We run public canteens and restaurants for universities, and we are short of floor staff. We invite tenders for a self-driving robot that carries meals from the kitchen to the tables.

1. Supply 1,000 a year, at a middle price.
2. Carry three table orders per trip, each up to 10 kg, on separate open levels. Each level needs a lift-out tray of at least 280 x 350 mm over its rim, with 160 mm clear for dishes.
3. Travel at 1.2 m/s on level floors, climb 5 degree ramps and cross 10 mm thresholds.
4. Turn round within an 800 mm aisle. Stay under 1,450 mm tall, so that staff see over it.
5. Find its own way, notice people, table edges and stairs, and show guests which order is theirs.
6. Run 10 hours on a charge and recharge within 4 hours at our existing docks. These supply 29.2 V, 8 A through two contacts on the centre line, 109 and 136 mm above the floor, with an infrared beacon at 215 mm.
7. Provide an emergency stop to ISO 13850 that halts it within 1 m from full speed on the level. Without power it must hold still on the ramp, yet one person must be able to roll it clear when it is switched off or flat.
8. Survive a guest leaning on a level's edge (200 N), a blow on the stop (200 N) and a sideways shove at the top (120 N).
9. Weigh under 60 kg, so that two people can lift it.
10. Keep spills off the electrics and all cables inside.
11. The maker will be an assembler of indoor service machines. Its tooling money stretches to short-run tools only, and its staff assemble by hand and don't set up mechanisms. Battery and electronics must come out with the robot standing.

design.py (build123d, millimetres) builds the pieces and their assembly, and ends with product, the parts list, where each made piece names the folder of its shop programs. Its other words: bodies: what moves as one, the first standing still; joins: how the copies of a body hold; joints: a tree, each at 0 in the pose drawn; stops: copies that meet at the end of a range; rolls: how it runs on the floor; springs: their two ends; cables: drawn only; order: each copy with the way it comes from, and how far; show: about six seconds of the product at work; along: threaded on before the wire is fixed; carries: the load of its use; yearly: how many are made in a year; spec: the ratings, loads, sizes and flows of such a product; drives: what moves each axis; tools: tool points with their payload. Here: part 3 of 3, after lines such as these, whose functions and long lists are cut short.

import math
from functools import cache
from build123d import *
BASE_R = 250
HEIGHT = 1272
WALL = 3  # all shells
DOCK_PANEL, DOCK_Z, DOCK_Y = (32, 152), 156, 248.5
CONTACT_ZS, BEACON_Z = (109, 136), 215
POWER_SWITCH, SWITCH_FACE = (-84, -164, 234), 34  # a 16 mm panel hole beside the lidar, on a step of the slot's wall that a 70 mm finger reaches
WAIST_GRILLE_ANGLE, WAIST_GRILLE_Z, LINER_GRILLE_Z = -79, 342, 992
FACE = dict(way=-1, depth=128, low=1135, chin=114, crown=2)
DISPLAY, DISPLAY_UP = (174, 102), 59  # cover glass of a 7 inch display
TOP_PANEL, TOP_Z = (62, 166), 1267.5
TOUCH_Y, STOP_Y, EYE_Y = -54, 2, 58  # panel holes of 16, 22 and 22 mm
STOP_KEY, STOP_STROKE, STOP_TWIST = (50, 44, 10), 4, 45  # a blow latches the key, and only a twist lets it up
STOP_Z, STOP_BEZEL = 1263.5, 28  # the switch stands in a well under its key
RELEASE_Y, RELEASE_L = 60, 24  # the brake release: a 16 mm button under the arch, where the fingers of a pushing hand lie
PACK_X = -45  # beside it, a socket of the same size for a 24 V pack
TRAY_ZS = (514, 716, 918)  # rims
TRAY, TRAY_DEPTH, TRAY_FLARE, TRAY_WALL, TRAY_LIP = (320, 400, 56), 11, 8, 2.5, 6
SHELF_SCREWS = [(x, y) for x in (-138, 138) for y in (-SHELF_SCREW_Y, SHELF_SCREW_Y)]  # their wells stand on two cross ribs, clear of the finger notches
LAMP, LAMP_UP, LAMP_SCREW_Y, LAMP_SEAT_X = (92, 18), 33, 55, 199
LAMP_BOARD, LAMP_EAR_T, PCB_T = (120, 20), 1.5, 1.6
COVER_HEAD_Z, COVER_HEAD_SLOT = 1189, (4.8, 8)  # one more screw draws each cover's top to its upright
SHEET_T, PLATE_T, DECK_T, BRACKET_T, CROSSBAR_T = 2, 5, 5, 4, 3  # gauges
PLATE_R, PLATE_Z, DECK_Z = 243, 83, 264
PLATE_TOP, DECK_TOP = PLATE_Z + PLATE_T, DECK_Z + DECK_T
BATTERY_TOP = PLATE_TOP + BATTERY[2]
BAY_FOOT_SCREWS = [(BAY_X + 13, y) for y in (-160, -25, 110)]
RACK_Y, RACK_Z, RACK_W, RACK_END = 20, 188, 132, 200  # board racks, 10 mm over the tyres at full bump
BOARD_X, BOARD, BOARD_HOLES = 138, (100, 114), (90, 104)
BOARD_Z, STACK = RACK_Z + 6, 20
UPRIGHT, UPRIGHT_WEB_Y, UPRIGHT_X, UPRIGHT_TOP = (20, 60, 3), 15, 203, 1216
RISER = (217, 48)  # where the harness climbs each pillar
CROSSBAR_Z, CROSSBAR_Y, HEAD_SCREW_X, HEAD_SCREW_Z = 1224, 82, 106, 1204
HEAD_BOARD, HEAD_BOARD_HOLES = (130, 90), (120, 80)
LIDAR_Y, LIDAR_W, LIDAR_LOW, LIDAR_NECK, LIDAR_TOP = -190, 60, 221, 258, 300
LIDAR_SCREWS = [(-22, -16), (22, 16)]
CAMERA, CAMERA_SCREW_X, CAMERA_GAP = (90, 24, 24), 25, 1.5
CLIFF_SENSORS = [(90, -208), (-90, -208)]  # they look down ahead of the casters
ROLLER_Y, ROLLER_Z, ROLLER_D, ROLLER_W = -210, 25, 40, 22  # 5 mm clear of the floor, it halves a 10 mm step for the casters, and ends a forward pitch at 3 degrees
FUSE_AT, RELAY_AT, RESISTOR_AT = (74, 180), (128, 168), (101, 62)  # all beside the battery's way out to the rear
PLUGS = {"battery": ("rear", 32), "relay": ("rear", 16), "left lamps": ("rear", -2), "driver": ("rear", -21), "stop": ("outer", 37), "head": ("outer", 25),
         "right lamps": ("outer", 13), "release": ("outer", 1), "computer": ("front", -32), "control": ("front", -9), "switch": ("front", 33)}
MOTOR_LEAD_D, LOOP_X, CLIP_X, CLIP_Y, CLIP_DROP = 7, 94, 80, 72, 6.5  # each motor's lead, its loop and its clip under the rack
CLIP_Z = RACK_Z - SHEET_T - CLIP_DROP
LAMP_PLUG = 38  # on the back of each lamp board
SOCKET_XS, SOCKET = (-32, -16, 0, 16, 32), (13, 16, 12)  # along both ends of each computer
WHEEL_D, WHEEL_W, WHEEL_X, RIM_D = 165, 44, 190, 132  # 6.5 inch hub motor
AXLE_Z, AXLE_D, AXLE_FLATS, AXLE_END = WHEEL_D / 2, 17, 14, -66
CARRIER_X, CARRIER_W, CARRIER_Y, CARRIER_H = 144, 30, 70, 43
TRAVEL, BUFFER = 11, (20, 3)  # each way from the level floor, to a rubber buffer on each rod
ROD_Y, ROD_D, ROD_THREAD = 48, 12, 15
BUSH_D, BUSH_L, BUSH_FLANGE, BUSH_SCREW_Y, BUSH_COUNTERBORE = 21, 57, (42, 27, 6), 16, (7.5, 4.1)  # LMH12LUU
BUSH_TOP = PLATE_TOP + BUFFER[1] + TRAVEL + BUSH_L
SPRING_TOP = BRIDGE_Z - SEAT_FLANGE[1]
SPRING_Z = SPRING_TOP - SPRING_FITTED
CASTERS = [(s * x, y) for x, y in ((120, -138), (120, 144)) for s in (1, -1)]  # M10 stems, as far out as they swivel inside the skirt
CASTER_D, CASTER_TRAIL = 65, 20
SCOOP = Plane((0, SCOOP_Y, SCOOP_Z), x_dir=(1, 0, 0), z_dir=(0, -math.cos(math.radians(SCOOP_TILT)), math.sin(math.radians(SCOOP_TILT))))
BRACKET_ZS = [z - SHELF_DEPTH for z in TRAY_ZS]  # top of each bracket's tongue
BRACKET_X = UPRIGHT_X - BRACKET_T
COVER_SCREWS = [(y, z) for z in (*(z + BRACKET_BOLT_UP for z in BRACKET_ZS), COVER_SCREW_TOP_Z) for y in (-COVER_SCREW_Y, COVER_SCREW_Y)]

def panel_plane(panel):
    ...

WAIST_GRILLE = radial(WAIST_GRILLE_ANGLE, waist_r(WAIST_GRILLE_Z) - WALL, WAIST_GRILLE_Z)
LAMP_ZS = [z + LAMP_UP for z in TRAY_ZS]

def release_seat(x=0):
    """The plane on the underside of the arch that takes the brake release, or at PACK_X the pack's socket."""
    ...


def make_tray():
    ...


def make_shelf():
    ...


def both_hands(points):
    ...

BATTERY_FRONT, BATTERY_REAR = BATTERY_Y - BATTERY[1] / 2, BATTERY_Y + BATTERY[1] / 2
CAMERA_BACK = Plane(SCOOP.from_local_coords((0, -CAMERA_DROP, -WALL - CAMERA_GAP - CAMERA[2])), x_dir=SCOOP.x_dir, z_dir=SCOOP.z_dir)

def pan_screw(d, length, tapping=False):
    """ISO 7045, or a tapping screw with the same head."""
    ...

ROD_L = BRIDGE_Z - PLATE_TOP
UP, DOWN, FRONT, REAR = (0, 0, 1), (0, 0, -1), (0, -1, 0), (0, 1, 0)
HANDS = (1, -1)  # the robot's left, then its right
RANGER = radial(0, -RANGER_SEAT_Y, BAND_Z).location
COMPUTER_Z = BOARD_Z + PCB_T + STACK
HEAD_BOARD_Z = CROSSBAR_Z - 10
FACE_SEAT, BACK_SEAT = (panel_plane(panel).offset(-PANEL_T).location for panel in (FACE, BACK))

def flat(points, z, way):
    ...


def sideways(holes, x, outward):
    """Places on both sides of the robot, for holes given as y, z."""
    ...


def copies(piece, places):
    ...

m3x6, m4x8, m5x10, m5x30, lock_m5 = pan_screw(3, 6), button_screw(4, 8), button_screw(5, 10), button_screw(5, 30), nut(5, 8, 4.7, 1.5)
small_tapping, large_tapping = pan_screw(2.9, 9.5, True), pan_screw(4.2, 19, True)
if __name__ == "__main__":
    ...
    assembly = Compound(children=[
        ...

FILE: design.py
        *copies(large_tapping, sideways(COVER_SCREWS, BRACKET_X - WALL, -1)),  # Cover screw
        *copies(pan_screw(4.2, 38, True), sideways([(0, COVER_HEAD_Z)], UPRIGHT_X - CROSSBAR_T, -1)),  # Cover top screw
        *copies(make_shelf(), [Pos(0, 0, z) for z in TRAY_ZS]),  # Shelf
        *copies(m4x8, [place for z in BRACKET_ZS for place in flat(SHELF_SCREWS, z + WALL, UP)]),  # Shelf screw
        *copies(make_tray(), [Pos(0, 0, z) for z in TRAY_ZS]),  # Tray
    ])


# ================================================================ the product
def names(piece, *numbers):
    return [f"{piece}-{k}" for k in numbers]


def span(piece, first, last):
    return names(piece, *range(first, last + 1))


def made(folder, material, finish, **more):
    return {"folder": folder, "material": material, "finish": finish, **more}


def unit(name, material, finish, grams, *threads):
    return {"bought": name, "material": material, "finish": finish, "grams": grams, **({"threads": list(threads)} if threads else {})}


def thread(male, d, pitch, start, end):
    return {"male": male, "d": d, "pitch": pitch, "from": start, "to": end}


def put(what, way=None, travel=40, **more):
    step = {"put": [what] if isinstance(what, str) else what, **more}
    return {**step, "from": way, "travel": travel} if way else step


def group(name, steps, *way, **more):
    return [{"group": name, "steps": steps}, put("@" + name, *way, **more)]


def from_both_sides(piece, count, outward, travel=40):
    """The first half of the copies stands on the left."""
    half = count // 2
    return [put(span(piece, 1 + k * half, half + k * half), (s * outward, 0, 0), travel) for k, s in enumerate(HANDS)]


STEEL, ALUMINIUM, WHITE, GREY = "mild steel S235", "aluminium 6061-T6", "#f4f4f2 plastic", "#8b8d90 plastic"
COATED, BLACK = "#303032 paint", "black plastic"
HUB_MOTOR = "hub servo motor 6.5 inch, 24 V 150 W, with Hall sensors, 1024-line encoder and spring-applied brake 4 N m, 24 V 7 W"
CASTER = "twin-wheel swivel castor 65 mm with soft polyurethane treads, M10 stem, 50 kg"
ROLLER = "polyurethane wheel 40 x 22 with axle sleeve"
STOP = "emergency stop switch 22 mm to ISO 13850 with a flat head, latching, twist to release, two positive-opening break contacts, 24 V 5 A"
BARREL_16, BARREL_22 = (thread(True, d, 1, (0, 0, 0), (0, 0, -12)) for d in (16, 22))
STANDARD = {
    "ISO7045 M3x6": ["Camera screw", "Resistor screw", "Lidar screw", "Head board screw"],
    "ISO7380 M3x6": ["Board screw"],
    "ISO7380 M4x6": ["Skirt bracket screw", "Hanger screw"],
    "ISO7380 M4x8": ["Strap screw", "Holder screw", "Side screw", "Slot screw", "Rack screw", "Shelf screw"],
    "ISO7380 M5x8": ["Wall screw"],
    "ISO7380 M5x10": ["Foot screw"],
    "ISO7380 M5x12": ["Chassis post screw", "Post screw", "Deck screw", "Waist screw", "Bin screw", "Head screw", "Head post screw"],
    "ISO7380 M5x16": ["Stand bolt"],
    "ISO7380 M5x30": ["Crossbar bolt"],
    "ISO7380 M5x35": ["Bracket bolt"],
    "ISO7380 M6x16": ["Rod screw"],
    "ISO4762 M4x10": ["Bushing screw"],
    "ISO4762 M6x20": ["Clamp screw"],
    "ISO4762 M6x35": ["Roller bolt", "Foot bolt"],
    "ISO7040 M5": ["Stand nut", "Contact nut", "Bracket nut", "Crossbar nut"],
    "ISO7040 M6": ["Roller nut", "Foot nut"],
    "ISO7040 M10": ["Caster nut"],
    "NYLON M5": ["Sealing washer"],
    "CLINCH M4": ["Strap nut", "Skirt nut", "Rack nut"],
    "CLINCH M5": ["Wall nut"],
    "STANDOFF M3x8": ["Rack standoff"],
    "STANDOFF M3x10": ["Head standoff"],
    "TAPPING 2.9x9.5": ["Range sensor screw", "Lamp screw"],
    "TAPPING 4.2x19": ["Cap screw", "Cover screw", "Face screw"],
    "TAPPING 4.2x38": ["Cover top screw"],
}
PIECES = {
    "Front skirt": made("front_skirt", "ABS", WHITE),
    "Rear skirt": made("rear_skirt", "ABS", WHITE),
    "Waist": made("waist", "ABS", WHITE),
    "Bin": made("bin", "ABS", GREY),
    "Pillar cover": made("cover", "ABS", WHITE),
    "Pillar liner": made("liner", "ABS", GREY),
    "Head front": made("head_front", "PC-ABS", GREY),
    "Head rear": made("head_rear", "PC-ABS", GREY),
    "Cap": made("cap", "PC-ABS", "#48494b plastic"),
    "Shelf": made("shelf", "PC-ABS", "#262628 plastic"),
    "Tray": made("tray", "PC-ABS", "#505052 plastic"),
    "Lamp lens": made("lamp_lens", "PC", "#fff3d0 plastic"),
    "Face lens": made("face_lens", "acrylic", "#2c2c2e plastic"),
    "Rear panel": made("rear_panel", "acrylic", "#2c2c2e plastic"),
    "Bin mat": made("mat", "silicone", "#9c9ea0 rubber"),
    "Bottom plate": made("bottom_plate", STEEL, COATED),
    "Deck": made("deck", STEEL, COATED),
    "Axle clamp": made("axle_clamp", "structural steel S355", "zinc steel"),
    "Left wall": made("left_wall", STEEL, COATED),
    "Right wall": made("right_wall", STEEL, COATED),
    "Battery strap": made("strap", STEEL, COATED),
    "Board rack": made("rack", STEEL, COATED),
    "Upright foot": made("foot", STEEL, COATED),
    "Shelf bracket": made("shelf_bracket", STEEL, COATED),
    "Crossbar": made("crossbar", "aluminium 5052-H32", "aluminium"),
    "Lidar hanger": made("hanger", STEEL, COATED),
    "Camera stand": made("stand", STEEL, COATED),
    "Roller cheek": made("cheek", STEEL, COATED),
    "Skirt bracket": made("skirt_bracket", STEEL, COATED),
    "Side bracket": made("side_bracket", STEEL, COATED),
    "Upright": made("upright", "aluminium 6063-T6", "aluminium"),
    "Wheel carrier": made("wheel_carrier", ALUMINIUM, "aluminium"),
    "Rod bridge": made("rod_bridge", STEEL, "zinc steel"),
    "Spring seat": made("spring_seat", "acetal (POM)", BLACK),
    "Spring": made("spring", "spring steel", "zinc steel"),
    "Chassis post": made("chassis_post", ALUMINIUM, "aluminium"),
    "Waist post": made("waist_post", ALUMINIUM, "aluminium"),
    "Bin post": made("bin_post", ALUMINIUM, "aluminium"),
    "Head post": made("head_post", ALUMINIUM, "aluminium"),
    "Power board": made("power_board", "FR4", "green plastic"),
    "Lamp board": made("lamp_board", "FR4", "white plastic"),
    "Hub stator": unit(HUB_MOTOR, "steel", "copper", 1500),
    "Hub rotor": unit(HUB_MOTOR, "aluminium", "#38383a paint", 850),
    "Hub brake": unit(HUB_MOTOR, "steel", "zinc steel", 150),
    "Hub brake disc": unit(HUB_MOTOR, "steel", "steel", 30),
    "Hub cover": unit(HUB_MOTOR, "aluminium", "#38383a paint", 160),
    "Tyre": unit(HUB_MOTOR, "rubber", "black rubber", 400),
    "Hub bearing inner": unit(HUB_MOTOR, "steel", "steel", 13),
    "Hub bearing outer": unit(HUB_MOTOR, "steel", "steel", 26),
    "Caster stem": unit(CASTER, "steel", "zinc steel", 45, thread(True, 10, 1.5, (0, 0, PLATE_Z), (0, 0, PLATE_Z + 18))),
    "Caster fork": unit(CASTER, "PA6", BLACK, 70),
    "Caster wheels": unit(CASTER, "PA6", "#38383a plastic", 120),
    "Roller": unit(ROLLER, "TPU", BLACK, 30),
    "Roller sleeve": unit(ROLLER, "steel", "zinc steel", 4),
    "Guide rod": unit("hardened, ground and chromed linear shaft 12 g6 x 85, tapped M6 at both ends", "steel", "chrome", 69,
                      thread(False, 6, 1, (0, 0, 0), (0, 0, ROD_THREAD)), thread(False, 6, 1, (0, 0, ROD_L), (0, 0, ROD_L - ROD_THREAD))),
    "Ball bushing": unit("sealed linear ball bearing LMH12LUU with flange", "steel", "steel", 105),
    "Buffer": unit("rubber washer 11.5 x 20 x 3", "rubber", "black rubber", 1),
    "Grommet": unit("rubber grommet for a 24 mm hole", "rubber", "black rubber", 2),
    "Cable clip": unit("self-adhesive cable clip for 7 mm", "PA6", BLACK, 1),
    "Stack spacer": unit("hexagon spacer M3 x 20, male and female", "brass", "brass", 5, thread(True, 3, 0.5, (0, 0, 0), (0, 0, -6)), thread(False, 3, 0.5, (0, 0, STACK), (0, 0, STACK - 8))),
    "Battery": unit("LiFePO4 battery 25.6 V 28 Ah with pull loop, protection board, thermistor, RS-485 gauge and a charge port with its own fuse and blocking diode", "PVC", "#1aa7dc plastic", 7300),
    "Main fuse": unit("fuse block with one feed and two blade fuses, 30 A and 5 A", "PA6", BLACK, 45),
    "Motor relay": unit("relay 24 V 40 A, one make contact, with mounting tab", "PA6", BLACK, 40),
    "Brake resistor": unit("wirewound resistor 10 ohm 50 W in an aluminium case", "aluminium", "#c9a23a paint", 30),
    "Battery pad": unit("self-adhesive foam pad 100 x 50 x 3", "foam", "black rubber", 2),
    "Servo driver": unit("two-channel servo driver 24 V, 2 x 15 A, CAN, with separate logic supply, enable and quick-stop inputs, a low-side brake output and chopper", "aluminium", "#26282c paint", 420),
    "Navigation computer": unit("single-board computer 12 V 15 W with inertial sensor, heat sink and 40 mm fan", "FR4", "#1d6b3c plastic", 270),
    "Head computer": unit("single-board computer 12 V 8 W with Wi-Fi, amplifier and heat sink", "FR4", "#1d6b3c plastic", 180),
    "Lidar": unit("lidar 270 degrees, 905 nm, 12 V 2 W", "PC", "#18181a plastic", 170, *(thread(False, 3, 0.5, (x, y, LIDAR_TOP), (x, y, LIDAR_TOP - 6)) for x, y in LIDAR_SCREWS)),
    "Depth camera": unit("depth camera 79 x 62 degrees, USB 5 V 2 W", "aluminium", BLACK, 80, *(thread(False, 3, 0.5, (x, 0, 0), (x, 0, 6)) for x in (-CAMERA_SCREW_X, CAMERA_SCREW_X))),
    "Range sensor": unit("twin ultrasonic range sensor 5 V", "ABS", "#18181a plastic", 25),
    "Dock sensor": unit("infrared docking receiver M16, 5 V", "PC", "#18181a plastic", 8, BARREL_16),
    "Cliff sensor": unit("infrared distance sensor M16, 5 V", "PC", "#18181a plastic", 8, BARREL_16),
    "Power switch": unit("latching push switch 16 mm, 36 V 5 A", "PA6", BLACK, 12, BARREL_16),
    "Brake release": unit("momentary push switch 16 mm, 36 V 2 A", "PA6", "#77787a plastic", 10, BARREL_16),
    "Pack socket": unit("two-pole panel socket 16 mm with sealing cap, 36 V 5 A", "PA6", BLACK, 10, BARREL_16),
    "Touch button": unit("touch button 16 mm, 5 V", "PC", "#77787a plastic", 10, BARREL_16),
    "Stop switch": unit(STOP, "PC", "#48494b plastic", 25, BARREL_22),
    "Stop key": unit(STOP, "PC", "#c4161c plastic", 10),
    "Stop ground": unit("self-adhesive yellow label 60 x 64 x 0.2 with a 32 mm hole", "PVC", "#f6c700 plastic", 1),
    "Top camera": unit("panel camera M22, USB 5 V 1 W", "PC", "#3a3b3e plastic", 25, BARREL_22),
    "Small panel nut": unit("panel nut M16 x 1", "brass", "nickel", 3, thread(False, 16, 1, (0, 0, 0), (0, 0, 3))),
    "Large panel nut": unit("panel nut M22 x 1", "brass", "nickel", 5, thread(False, 22, 1, (0, 0, 0), (0, 0, 3))),
    "Charging contact": unit("docking contact 10 A with M5 stud and plug-on terminal", "copper", "nickel", 12, thread(True, 5, 0.8, (0, 0, 0), (0, 0, -14))),
    "Display": unit("touch display 7 inch with cover glass, 5 V 3 W", "glass", "#1a1a1c plastic", 240),
    "Waist speaker": unit("loudspeaker 68 mm, 4 ohm 3 W, with foam gasket", "ABS", BLACK, 45),
    "Pillar speaker": unit("loudspeaker 44 mm, 8 ohm 2 W", "ABS", BLACK, 18),
    "Antenna": unit("adhesive Wi-Fi antenna", "FR4", BLACK, 2),
    **{piece: {"bought": size} for size, pieces in STANDARD.items() for piece in pieces},
}

SIDES = list(zip((1, 2), HANDS, ("left", "right")))
BODIES, JOINTS = {"frame": []}, []
for k, s, side in SIDES:
    pair = (2 * k - 1, 2 * k)
    BODIES[f"{side} carrier"] = [f"Wheel carrier-{k}", f"Hub stator-{k}", f"Hub brake-{k}", f"Axle clamp-{k}", *names("Ball bushing", *pair), *span("Bushing screw", 4 * k - 3, 4 * k),
                                 *names("Clamp screw", *pair), *names("Hub bearing inner", *pair)]
    BODIES[f"{side} wheel"] = [f"Hub rotor-{k}", f"Hub brake disc-{k}", f"Hub cover-{k}", f"Tyre-{k}", *names("Hub bearing outer", *pair)]
    JOINTS += [
        {"name": f"{side} suspension", "type": "slide", "on": "frame", "moves": f"{side} carrier", "at": (s * CARRIER_X, -ROD_Y, BUSH_TOP - BUSH_L / 2), "axis": UP, "range": (-TRAVEL, TRAVEL)},
        {"name": f"{side} wheel", "type": "hinge", "on": f"{side} carrier", "moves": f"{side} wheel", "at": (s * WHEEL_X, 0, AXLE_Z), "axis": (1, 0, 0)},
    ]
for k, (x, y) in enumerate(CASTERS, 1):
    BODIES[f"caster {k}"], BODIES[f"caster wheels {k}"] = [f"Caster fork-{k}"], [f"Caster wheels-{k}"]
    JOINTS += [
        {"name": f"swivel {k}", "type": "hinge", "on": "frame", "moves": f"caster {k}", "at": (x, y, 65), "axis": UP},
        {"name": f"caster roll {k}", "type": "hinge", "on": f"caster {k}", "moves": f"caster wheels {k}", "at": (x, y - CASTER_TRAIL, CASTER_D / 2), "axis": (1, 0, 0)},
    ]
BODIES["roller"], BODIES["stop key"] = ["Roller-1"], ["Stop key-1"]
JOINTS += [
    {"name": "roller", "type": "hinge", "on": "frame", "moves": "roller", "at": (0, ROLLER_Y, ROLLER_Z), "axis": (1, 0, 0)},
    {"name": "stop", "type": "turn-slide", "on": "frame", "moves": "stop key", "at": (0, STOP_Y, STOP_Z), "axis": DOWN,
     "range": {"slide": (0, STOP_STROKE), "turn": (0, STOP_TWIST)}, "holds_by": ["Stop switch-1", "Stop key-1"]},
]


def joined(how, hosts, piece, each):
    """Each host in turn takes the next copies of the piece."""
    return [[f"{piece}-{k * each + i}", host, how] for k, host in enumerate(hosts) for i in range(1, each + 1)]


JOINS = [
    *joined("press", ["Left wall-1", "Right wall-1"], "Wall nut", 2),
    *joined("press", span("Battery strap", 1, 3), "Strap nut", 4),
    *joined("press", span("Board rack", 1, 2), "Rack standoff", 4),
    *joined("press", ["Left wall-1", "Right wall-1"], "Rack nut", 2),
    *joined("press", ["Crossbar-1"], "Head standoff", 4),
    *joined("press", span("Skirt bracket", 1, 2) + span("Side bracket", 1, 2), "Skirt nut", 1),
    *joined("press", 2 * span("Guide rod", 1, 4), "Buffer", 1),  # stretched over the rods
    *joined("snap", ["Deck-1"], "Grommet", 2),
    *joined("rests", span("Shelf", 1, 3), "Tray", 1),  # each lifts out by hand
    ["Bin mat-1", "Bin-1", "rests"],
    *joined("glue", span("Pillar liner", 1, 2), "Pillar speaker", 1),
    *joined("glue", span("Board rack", 1, 2), "Cable clip", 1),
    *joined("glue", span("Battery strap", 1, 3), "Battery pad", 1),
    ["Waist speaker-1", "Waist-1", "glue"], ["Antenna-1", "Head rear-1", "glue"], ["Display-1", "Head front-1", "glue"],
    ["Face lens-1", "Head front-1", "glue"], ["Rear panel-1", "Head rear-1", "glue"], ["Stop ground-1", "Cap-1", "glue"],
]

LEFT, RIGHT = (1, 0, 0), (-1, 0, 0)

def strap(k, way, travel):
    nuts = [put(names("Strap nut", 4 * k - 3, 4 * k - 2), RIGHT, 10), put(names("Strap nut", 4 * k - 1, 4 * k), LEFT, 10)]
    return group(f"strap {k}", [put(f"Battery strap-{k}"), *nuts, put(f"Battery pad-{k}", {1: REAR, 2: FRONT, 3: DOWN}[k], 10)], way, travel)


def strap_screws(k):
    return [put(names("Strap screw", first + 2 * k - 2, first + 2 * k - 1), way, 15) for first, way in ((1, LEFT), (7, RIGHT))]


def with_nut(bracket, k, inside):
    return group(f"bracket {k}", [put(bracket), put(f"Skirt nut-{k}", inside, 10)], DOWN, 50)


def rack(k, side, way, *boards):
    """A rack is filled on the bench, and goes in from the side."""
    steps = [put(f"Board rack-{k}"), put([*span("Rack standoff", 4 * k - 3, 4 * k), f"Cable clip-{k}"], DOWN, 15), *boards, put(span("Board screw", 4 * k - 3, 4 * k), UP)]
    return [*group(f"{side} rack", steps, way, 200), put(names("Rack screw", 2 * k - 1, 2 * k), way, 15)]


ORDER = [
    put("Bottom plate-1"), put(span("Stand bolt", 1, 2), UP, 20), put(span("Roller cheek", 1, 2), DOWN), put(span("Stand nut", 1, 2), DOWN, 20),
    *group("camera", [put("Camera stand-1"), put("Depth camera-1", tuple(SCOOP.z_dir)), put(span("Camera screw", 1, 2), tuple(-SCOOP.z_dir), 15)], UP),
    put(span("Stand bolt", 3, 4), UP, 20), put(span("Stand nut", 3, 4), DOWN, 20),
    put(["Roller-1", "Roller sleeve-1"], DOWN), put("Roller bolt-1", LEFT), put("Roller nut-1", RIGHT, 20),
    put(span("Cliff sensor", 1, 2), DOWN), put(span("Small panel nut", 4, 5), UP, 30),
    *(put([f"Caster {part}-{k}" for part in ("stem", "fork", "wheels")], DOWN) for k in range(1, 5)), put(span("Caster nut", 1, 4), UP, 25),
    *(step for k, s, side in SIDES for step in group(f"{side} wall", [
        put(f"{side.capitalize()} wall-1"), put(names("Wall nut", 2 * k - 1, 2 * k), DOWN, 10), put(names("Rack nut", 2 * k - 1, 2 * k), (-s, 0, 0), 10)], UP, 30)),
    put(span("Wall screw", 1, 6), UP, 20), *strap(1, UP, 110), *strap(3, FRONT, 160), *strap_screws(1), *strap_screws(3),
    put(span("Guide rod", 1, 4), UP), put(span("Rod screw", 1, 4), DOWN, 20), put(span("Buffer", 1, 4), UP, 90),
    *(step for k, s, side in SIDES for step in (
        *group(f"{side} carrier", [put(f"Wheel carrier-{k}"), put(names("Ball bushing", 2 * k - 1, 2 * k), UP, 60), put(span("Bushing screw", 4 * k - 3, 4 * k), UP, 20)], UP, 110),
        put(names("Buffer", 2 * k + 3, 2 * k + 4), UP, 15), put(f"Spring-{k}", UP, 65), put(f"Spring seat-{k}", UP), put(f"Rod bridge-{k}", UP, 15), put(names("Rod screw", 2 * k + 3, 2 * k + 4), UP, 20),
        put([*(f"Hub {part}-{k}" for part in ("stator", "brake", "brake disc", "rotor", "cover")), f"Tyre-{k}",
             *names("Hub bearing inner", 2 * k - 1, 2 * k), *names("Hub bearing outer", 2 * k - 1, 2 * k)], DOWN, 170),
        put(f"Axle clamp-{k}", DOWN), put(names("Clamp screw", 2 * k - 1, 2 * k), DOWN, 30), *with_nut(f"Side bracket-{k}", k + 2, (-s, 0, 0)))),
    put(span("Skirt bracket screw", 5, 8), DOWN),
    put("Brake resistor-1", UP), put(span("Resistor screw", 1, 2), UP, 15), put(["Main fuse-1", "Motor relay-1"], UP), put(span("Holder screw", 1, 3), UP),
    put(span("Chassis post", 1, 4), UP), put(span("Chassis post screw", 1, 4), DOWN, 20),
    *group("deck", [
        put("Deck-1"), put(span("Grommet", 1, 2), UP, 15), put(span("Waist post", 1, 4) + span("Bin post", 1, 4), UP), put(span("Post screw", 1, 8), DOWN),
        *with_nut("Skirt bracket-1", 1, REAR), *with_nut("Skirt bracket-2", 2, REAR), put(span("Skirt bracket screw", 1, 4), DOWN)], UP, 80),
    put(span("Deck screw", 1, 8), UP, 20), put(span("Upright foot", 1, 2), UP), put(span("Foot screw", 1, 8), UP, 20), put(span("Upright", 1, 2), UP, 140),
    *from_both_sides("Foot bolt", 8, -1), *from_both_sides("Foot nut", 8, 1, 20),
    *group("waist", [put("Waist-1"), put("Waist speaker-1", tuple(-WAIST_GRILLE.z_dir), 20)], UP, 950), put(span("Waist screw", 1, 4), UP, 20),
    put("Bin-1", UP, 920), put(span("Sealing washer", 1, 4), UP, 20), put(span("Bin screw", 1, 4), UP, 20), put("Bin mat-1", UP, 20),
    *from_both_sides("Shelf bracket", 6, -1, 20), *from_both_sides("Bracket bolt", 12, -1), *from_both_sides("Bracket nut", 12, 1, 20),
    *group("crossbar", [
        put("Crossbar-1"), put(span("Head standoff", 1, 4), UP, 15), put("Head computer-1", DOWN, 50), put(span("Head board screw", 1, 4), DOWN),
        put(span("Head post", 1, 4), DOWN), put(span("Head post screw", 1, 4), UP, 20),
        *group("cap", [put("Cap-1"), put("Stop ground-1", UP, 20), put(["Touch button-1", "Top camera-1"], UP), put(["Stop switch-1", "Stop key-1"], UP),
                       put(["Small panel nut-3", *span("Large panel nut", 1, 2)], DOWN, 50)], UP, 30),
        put(span("Cap screw", 1, 4), DOWN)], UP, 70),
    *from_both_sides("Crossbar bolt", 8, -1), *from_both_sides("Crossbar nut", 8, 1, 20),
    *(step for k, s, side in SIDES for step in group(f"{side} liner", [
        put(f"Pillar liner-{k}"), put([*span("Lamp lens", 3 * k - 2, 3 * k), f"Pillar speaker-{k}"], (s, 0, 0), 30),
        put(span("Lamp board", 3 * k - 2, 3 * k), (s, 0, 0), 20), put(span("Lamp screw", 6 * k - 5, 6 * k), (s, 0, 0), 20)], (-s, 0, 0), 100)),
    *from_both_sides("Pillar cover", 2, 1, 50), *from_both_sides("Cover screw", 16, -1, 30), *from_both_sides("Cover top screw", 2, -1, 50),
    *(step for k in (1, 2, 3) for step in (put(f"Shelf-{k}", path=[(0, 0, 5), (0, -430, 0)]), put(span("Shelf screw", 4 * k - 3, 4 * k), UP, 30))),
    # from here on, everything is changed the same way in service, with the robot standing
    *group("head front", [put("Head front-1"), put("Face lens-1", FRONT), put("Display-1", tuple(panel_plane(FACE).z_dir))], FRONT, 140),
    put(span("Head screw", 1, 2), DOWN, 20), put(span("Face screw", 1, 2), REAR, 30),
    *group("head rear", [put("Head rear-1"), put("Antenna-1", FRONT, 130), put("Rear panel-1", REAR),
                         put(["Brake release-1", "Pack socket-1"], tuple(release_seat().z_dir)), put(span("Small panel nut", 6, 7), tuple(-release_seat().z_dir), 30)], REAR, 140), put(span("Head screw", 3, 4), DOWN, 20),
    *rack(1, "left", LEFT, put("Servo driver-1", UP, 90)),
    *rack(2, "right", RIGHT, put("Power board-1", UP, 90), put(span("Stack spacer", 1, 4), UP), put("Navigation computer-1", UP, 60)),
    *group("lidar", [put("Lidar hanger-1"), put("Lidar-1", DOWN, 50), put(span("Lidar screw", 1, 2), UP, 15)], path=[(0, 0, -10), (0, -110, 0)]), put(span("Hanger screw", 1, 4), DOWN, 15),
    put("Battery-1", REAR, 420), *strap(2, REAR, 40), *strap_screws(2),
    *group("front skirt", [
        put("Front skirt-1"), put("Range sensor-1", REAR), put(span("Range sensor screw", 1, 2), REAR, 20), put("Power switch-1", FRONT), put("Small panel nut-1", REAR, 30)], FRONT, 270),
    put(span("Slot screw", 1, 2), FRONT, 90),
    *group("rear skirt", [put("Rear skirt-1"), put(["Dock sensor-1", *span("Charging contact", 1, 2)], REAR), put(["Small panel nut-2", *span("Contact nut", 1, 2)], FRONT, 30)], REAR, 270),
    *from_both_sides("Side screw", 2, 1, 20),
    put(span("Tray", 1, 3), path=[(0, 0, 20), (0, -430, 0)]),
]


def lead(d, colour, *way, start_on="frame"):
    """A cable along a line of corners, with round bends; up to its second bend it rides on the body start_on."""
    way, r = [Vector(p) for p in way], 4 * d
    runs = [(b - a).normalized() for a, b in zip(way, way[1:])]
    marks = [(start_on, way[0], runs[0])]
    for k, (corner, u, v) in enumerate(zip(way[1:], runs, runs[1:])):
        half, body = math.radians(u.get_angle(v)) / 2, start_on if k < 2 else "frame"
        if half < 0.2:  # a slight kink is taken up by the shorter run
            marks.append((body, corner, u if (corner - way[k]).length > (way[k + 2] - corner).length else v))
        else:
            crown = corner + (v - u).normalized() * r * (1 / math.cos(half) - 1)
            marks += [(body, corner - u * r * math.tan(half), u), (body, crown, (u + v).normalized()), (body, corner + v * r * math.tan(half), v)]
    marks.append(("frame", way[-1], runs[-1]))
    return {"d": d, "finish": f"{colour} rubber", "through": [[body, [round(v, 2) for v in point], [round(v, 3) for v in run]] for body, point, run in marks]}


def plug(name, out=-5, beside=0):
    """A wire's end in a plug on the power board, or a point out in front of the board's edge."""
    edge, along = PLUGS[name]
    x, y = {"front": (along + beside, -BOARD[1] / 2 - out), "rear": (along + beside, BOARD[1] / 2 + out), "outer": (-BOARD[0] / 2 - out, along + beside)}[edge]
    return x - BOARD_X, y + RACK_Y, BOARD_Z + PCB_T + 3.5


def base_socket(row, k, out=0):
    """A socket of the navigation computer, seen from the board's edge; row -1 is the front."""
    return SOCKET_XS[k] - BOARD_X, RACK_Y + row * (BOARD[1] / 2 + out), COMPUTER_Z + PCB_T + SOCKET[2] / 2


def down_to_socket(row, k, z):
    x, y, middle = base_socket(row, k, -SOCKET[1] / 2)
    return (x, y, z), (x, y, middle + SOCKET[2] / 2)


def up_to_socket(row, k, z):
    """The last two corners of a cable to the head computer."""
    x, y = SOCKET_XS[k], row * (HEAD_BOARD[1] - SOCKET[1]) / 2
    return (x, y, z), (x, y, HEAD_BOARD_Z - PCB_T - SOCKET[2])


def to_driver(x, y):
    """The last two corners of a cable to a terminal of the servo driver."""
    return (BOARD_X + x, y, BOARD_Z + 14), (BOARD_X + x, RACK_Y + 55, BOARD_Z + 14)


def from_battery(x, y):
    return (x, BATTERY_REAR + 10, BATTERY_TOP - 11.5), (x, y, BATTERY_TOP - 11.5)


def from_top(at, high, x, y, z):
    """The first two corners of a cable from a terminal of a part on the bottom plate."""
    return (at[0] + x, at[1] + y, PLATE_TOP + high), (at[0] + x, at[1] + y, z)


def riser(s, x, y, z):
    """A lane through a grommet and up the pillar."""
    return s * (RISER[0] + x), RISER[1] + y, z


def lamp_wire(s, k, pole):
    """One of the two wires to the lamp over tray k; pole is 1 for plus and -1 for minus."""
    lane, apart, z = 3.2 * (k - 1), 0.9 * pole, LAMP_ZS[k]
    if s > 0:
        x, y, _ = turn = plug("left lamps", 26 + lane, apart - lane)
        high = 238 - lane - apart
        start = [plug("left lamps", beside=apart - lane), turn, (x, y, high), (-70, 140, high), (100, 140, high), riser(s, lane, apart - 5, high)]
    else:
        start = [plug("right lamps", beside=lane + apart), plug("right lamps", 29 + lane, lane + apart), riser(s, lane, apart - 5, 245)]
    end = [(s * x, LAMP_PLUG + apart, z) for x in (RISER[0] + lane, LAMP_SEAT_X + LAMP_EAR_T + PCB_T + 5.7)]
    return lead(1.4, "red" if pole > 0 else "black", *start, riser(s, lane, apart - 5, z - 70), *end)


def motor_lead(s, side, *onward):
    """Leaves the hollow axle, and hangs free from the carrier to its clip."""
    loop = [(s * LOOP_X, 0, AXLE_Z), (s * LOOP_X, -45, CLIP_Z - TRAVEL - 8), *((s * CLIP_X, CLIP_Y - ahead, CLIP_Z) for ahead in (34, 6))]
    return lead(MOTOR_LEAD_D, "black", (s * (WHEEL_X + AXLE_END), 0, AXLE_Z), *loop, *onward, start_on=f"{side} carrier")


def on(place, *point):
    return (place * Pos(*point)).position


BOND = both_hands(BAY_FOOT_SCREWS)[-1]  # the screw that ties the chassis to minus
# Rails, all from the 25.6 V battery through the fuse block
#   motor rail 25.6 V, 2 x 15 A peak: 30 A fuse, motor relay, servo driver
#   logic rail 25.6 V, 2.6 A: 5 A fuse for the lead, 4 A fuse on the power board, power switch, three converters and the stop loop
#   safe rail 25.6 V, 0.7 A, behind the stop's delay relay: the motor relay's coil, both brakes and the driver's precharge
#   release rail 25.6 V, 0.6 A, from the 4 A fuse and ahead of the power switch: the brake release, and through it both brakes;
#   a 24 V pack in the head's socket can feed it instead, and a diode keeps the pack off the other rails
#   12 V 1.4 A for the navigation computer and lidar; 12 V 1.6 A for the head computer, lamps and the driver's logic; 5 V 0.6 A for the base's sensors
#   charging 29.2 V, 8 A: rear contacts to the battery's charge port, whose diode keeps them dead
# Each hub motor with its Hall sensors, encoder and brake has one cable to its channel of the servo driver, which takes its orders by CAN.
# Either contact of the stop switch drops a self-holding relay on the power board. The driver then brakes at 1 m/s2.
# 0.1 s after the blow a second relay cuts motor relay, enable and brake supply, whatever the software does. The brakes bite within 0.2 s of the blow.
# Twisting the key up starts nothing: the relay is set again only by a reset pulse, which the touch button calls for. Encoders and CAN stay alive.
# The brakes fall at once when the robot is switched off or loses its supply, and hold it loaded on 5 degrees (2.9 of 4 N m each).
# While the brake release is held they are off, stopped or switched off alike, and the robot rolls at a push of some 15 N; it drops the latch too.
# The converters shut down at 23 V, above the battery's own cut-off at 20 V, so that the release still works on a flat battery.
# The driver is precharged for 2 s through a transistor and 400 ohm, which bear a short. With relay and precharge off, nothing feeds it:
# its rail then falls by a third in 5 s, and the computer, which reads that rail, finds a welded contact at each start.
# The driver's chopper burns in the brake resistor what a full or cut-off battery can't take.
# Lidar, depth camera, range, cliff and dock sensors and the battery's gauge (charge, current, charger present) plug into the navigation computer.
# Display, touch button, top camera, antenna and speakers plug into the head computer; the lamps into the power board.
# The leads to the skirts and the lidar lie in loops, so that these are plugged while they stand 200 mm off their seats.
# Whatever crosses behind the battery, but for its own leads, runs above it.
CABLES = [
    lead(5, "red", *from_battery(16, FUSE_AT[1] - 14), *from_top(FUSE_AT, 20, 0, -14, BATTERY_TOP - 11.5)[::-1]),  # battery to fuse block
    lead(5, "red", *from_top(FUSE_AT, 20, 4, 14, 138), *from_top(RELAY_AT, 26, -7, 8, 138)[::-1]),  # 30 A fuse to the relay
    lead(5, "red", *from_top(RELAY_AT, 26, 7, 8, 200), *to_driver(-6, 110)),  # relay to the driver
    lead(5, "black", *from_battery(27, 142), *to_driver(-18, 142)),  # motor return
    lead(3, "red", *from_top(RESISTOR_AT, 8, 0, 36, 130), (BOARD_X + 3, 98, 130), *to_driver(3, 98)),  # chopper to the brake resistor
    lead(3, "black", *from_top(RESISTOR_AT, 8, 0, -36, 145), (BOARD_X - 25, 97, 145), *to_driver(-25, 97)),
    lead(3, "red", *from_top(FUSE_AT, 20, -6, 14, 214), (plug("battery", 0, -2)[0], 172, 214), plug("battery", 20, -2), plug("battery", -9, -2)),  # logic rail
    lead(3, "black", *from_battery(-29, 136), (-66, 136, 191), plug("battery", 23, 2), plug("battery", -9, 2)),  # logic return
    lead(2, "green", (-18, BATTERY_REAR + 10, BATTERY_TOP - 15), (-18, 135, BATTERY_TOP - 15), (BOND[0], 135, 102), (*BOND, 102), (*BOND, PLATE_TOP + SHEET_T + 2.5)),  # chassis bond
    lead(3, "grey", (-18, BATTERY_REAR + 10, BATTERY_TOP - 8), (-18, 190, BATTERY_TOP - 8), (-132, 172, 190), (-138, 150, 254), *down_to_socket(1, 2, 254)),  # battery gauge
    lead(4, "black", *from_battery(-7, 160), (-150, 150, 140), (-150, 186, 122), (0, 208, CONTACT_ZS[0]), (0, DOCK_Y - 14, CONTACT_ZS[0])),  # charging
    lead(4, "red", *from_battery(6, 172), (-150, 155, 165), (-150, 188, 148), (0, 210, CONTACT_ZS[1]), (0, DOCK_Y - 14, CONTACT_ZS[1])),
    lead(3, "grey", *from_top(RELAY_AT, 26, -2, -2, 220), (plug("relay")[0], 178, 220), plug("relay", 20), plug("relay")),  # relay coil
    lead(4, "yellow", plug("driver"), plug("driver", 73), (-125, 190, 222), (140, 190, 222), *to_driver(38, 118)),  # the driver's logic, enable, quick stop, brakes and precharge
    motor_lead(1, "left", (CLIP_X, 120, CLIP_Z), *to_driver(12, 120)),
    motor_lead(-1, "right", (-CLIP_X, 128, CLIP_Z), (-90, 160, 222), (BOARD_X + 28, 140, 222), *to_driver(28, 108)),
    lead(3.5, "grey", base_socket(1, 4), base_socket(1, 4, 57), (BOARD_X - 32, 134, 220), *to_driver(-32, 100)),  # CAN
    lead(3, "black", plug("computer"), plug("computer", 16), base_socket(-1, 0, 16), base_socket(-1, 0)),
    lead(3, "grey", plug("control"), plug("control", 16), base_socket(-1, 1, 16), base_socket(-1, 1)),
    lead(3.5, "black", Vector(POWER_SWITCH) + (0, 24, 0), Vector(POWER_SWITCH) + (0, 42, 0), (-94, -118, 185), (-112, -196, 118), (-96, -85, 112), plug("switch", 22, 4), plug("switch", -9, 2)),  # power switch
    lead(4, "black", (0, LIDAR_Y + LIDAR_W / 2, 283), (0, -140, 283), (0, -140, 247), (20, -20, 247), (-25, -20, 247), (-40, -130, 247), (-84, -122, 247), *down_to_socket(-1, 4, 247)),  # lidar
    lead(3, "grey", on(RANGER, -28, -12, -8), (-80, -212, 259), (-79, -110, 259), (-79, -110, 120), (-79, -80, 120), (-79, -80, 253), *down_to_socket(-1, 3, 253)),  # range sensor
    lead(4, "black", CAMERA_BACK.from_local_coords((-CAMERA[0] / 2, 0, 8)), (-82, -218, 180), (-130, -112, 195), base_socket(-1, 2, 25), base_socket(-1, 2)),  # depth camera
    *(lead(3, "grey", (x, y, PLATE_Z + 20), (x, y, 140 + 2 * s), (-70, -190, 140 + 2 * s), (-70 + 2 * s, -60, 140 + 2 * s), (-70 + 2 * s, -58 + 2 * s, 258), (-154 + 2 * s, 2 * s, 258),
           *(Vector(p) + (2 * s, 0, 0) for p in down_to_socket(1, 1, 258))) for (x, y), s in zip(CLIFF_SENSORS, HANDS)),  # cliff sensors
    lead(4, "black", (0, DOCK_Y - 20, BEACON_Z), (0, 208, BEACON_Z), (110, 200, 250), (110, 162, 250), (-122, 162, 250), *down_to_socket(1, 3, 250)),  # dock sensor
    *(lamp_wire(s, k, pole) for s in HANDS for k in range(3) for pole in (1, -1)),
    lead(4, "black", plug("head"), plug("head", 32), riser(-1, 3.5, 0.5, 245), riser(-1, 3.5, 0.5, 1183), (-130, 38, 1183), *up_to_socket(1, 0, 1183)),  # head supply
    lead(4, "blue", *down_to_socket(1, 0, 246)[::-1], riser(-1, -4, 1, 246), riser(-1, -4, 1, 1165), (-130, 38, 1165), *up_to_socket(1, 1, 1165)),  # data
    lead(3.5, "yellow", plug("stop"), plug("stop", 29), riser(-1, 0, 5, 245), riser(-1, 0, 5, 1174), (-92, STOP_Y, 1174), (-92, STOP_Y, STOP_Z - 22), (-7, STOP_Y, STOP_Z - 22)),
    lead(3, "red", plug("release"), plug("release", 23.5), riser(-1, -5.5, -3.5, 245), riser(-1, -5.5, -3.5, 1146), (-160, 36, 1146), (60, -20, 1140), (80, 70, 1162),
         *(on(release_seat().location, 0, 0, -RELEASE_L - above) for above in (15, 0))),  # brake release, with a loop for taking the rear shell off
    lead(2, "black", *(on(release_seat(PACK_X).location, 0, 0, -RELEASE_L - above) for above in (0, 15)),
         *(on(release_seat().location, -4.5, 0, -RELEASE_L - above) for above in (15, 0))),  # pack socket to the brake release
    lead(4, "black", on(FACE_SEAT, 0, DISPLAY_UP - 19, -12), *up_to_socket(-1, 2, 1166)),  # display
    lead(2.5, "grey", (0, TOUCH_Y, TOP_Z - 20), (0, TOUCH_Y, 1234), (92, -6, 1234), (92, -6, 1176), *up_to_socket(-1, 3, 1176)),  # touch button
    lead(3, "black", (0, EYE_Y, TOP_Z - 24), (0, EYE_Y, 1230), (92, 6, 1230), (92, 6, 1182), *up_to_socket(1, 3, 1182)),  # top camera
    lead(1.5, "black", on(BACK_SEAT, 0, 26, -WALL - 1), (0, 96, 1203), (0, 96, 1184), *up_to_socket(1, 2, 1184)),  # antenna
    *(lead(2, "red", (s * 197, -18.5, LINER_GRILLE_Z), (s * 198, -42, LINER_GRILLE_Z), (s * 198, -42, 1185), *up_to_socket(-1, 2 + 2 * s, 1185)) for s in HANDS),  # pillar speakers
    lead(2, "red", on(WAIST_GRILLE.location, 0, 0, -9.5), on(WAIST_GRILLE.location, 0, 0, -21), (-217, -50, 1176), *up_to_socket(-1, 1, 1176)),  # waist speaker
]

SWIVELS = [f"swivel {k}" for k in range(1, 5)]
product = {
    "name": "Restaurant tray robot",
    "yearly": 1000,
    "pieces": PIECES,
    "bodies": BODIES,
    "joins": JOINS,
    "joints": JOINTS,
    "stops": [{"joint": f"{side} suspension", "at": at, "between": [f"Ball bushing-{2 * k}", f"Buffer-{2 * k + upper}"]} for k, _, side in SIDES for at, upper in ((-TRAVEL, 0), (TRAVEL, 4))]
    + [{"joint": "stop.slide", "at": at, "between": ["Stop key-1", "Stop switch-1"]} for at in (0, STOP_STROKE)],
    "springs": [{"copy": f"Spring-{k}", "from": ["frame", (s * CARRIER_X, 0, SPRING_TOP)], "to": [f"{side} carrier", (s * CARRIER_X, 0, SPRING_Z)]} for k, s, side in SIDES],
    "rolls": {"along": FRONT, "wheels": [[f"{side} wheel", f"Tyre-{k}"] for k, _, side in SIDES] + [[f"caster roll {k}", f"Caster wheels-{k}"] for k in range(1, 5)]},
    # 833 degrees a second is 1.2 m/s; on slopes and after a turn the robot keeps to 0.5 m/s, and near mapped stairs to 0.25 m/s. The driver speeds up and slows down at 0.5 m/s2.
    # Loaded, on 5 degrees and at that rate, each wheel gives 5.3 N m; the quick stop takes 3.4 N m on the level, and a friction of 0.3, until the brakes bite with 4 N m and need 0.36.
    "drives": [{"joint": f"{side} wheel", "by": [f"Hub stator-{k}", f"Hub rotor-{k}"], "rated": 5, "peak": 9, "speed": 833, "brake": True} for k, _, side in SIDES],
    "tools": [{"on": f"Tray-{k}", "at": (0, 0, z + TRAY_WALL - TRAY_DEPTH), "payload_kg": 10} for k, z in enumerate(TRAY_ZS, 1)],
    "carries": [{"on": [f"Tray-{k}"], "newtons": 98} for k in (1, 2, 3)],
    "cables": CABLES,
    "order": ORDER,
    "show": [
        {"move": {name: 180 for name in SWIVELS}, "seconds": 0.8},
        {"move": {"roll": 500}, "seconds": 1.8},
        {"move": {"left suspension": 10, "right suspension": 10}, "seconds": 0.4},
        {"move": {"left suspension": 0, "right suspension": 0}, "seconds": 0.4},
        {"light": True, "seconds": 1},
        {"move": {name: 0 for name in SWIVELS}, "seconds": 0.6},
        {"move": {"roll": 0}, "seconds": 1.5},
        {"move": {"stop.slide": STOP_STROKE}, "seconds": 0.2},
        {"move": {"stop.turn": STOP_TWIST}, "seconds": 0.3},
        {"move": {"stop.slide": 0, "stop.turn": 0}, "seconds": 0.2},
    ],
    "spec": {"size": [2 * BASE_R, 2 * BASE_R, HEIGHT], "grams": 53200, "volts": 25.6, "watts": 65, "run_hours": 10, "loads": [
        {"on": "Stop switch-1", "newtons": 200, "way": DOWN, "at": (0, STOP_Y, HEIGHT)},  # a blow of the hand
        {"on": "Shelf-3", "newtons": 200, "way": DOWN, "at": (0, -TRAY[1] / 2, TRAY_ZS[2] - 3)},  # a guest leans on the edge
        {"on": "Crossbar-1", "newtons": 120, "way": LEFT, "at": (0, 0, CROSSBAR_Z)},  # a shove, harder than tips the loaded robot
    ]},
}
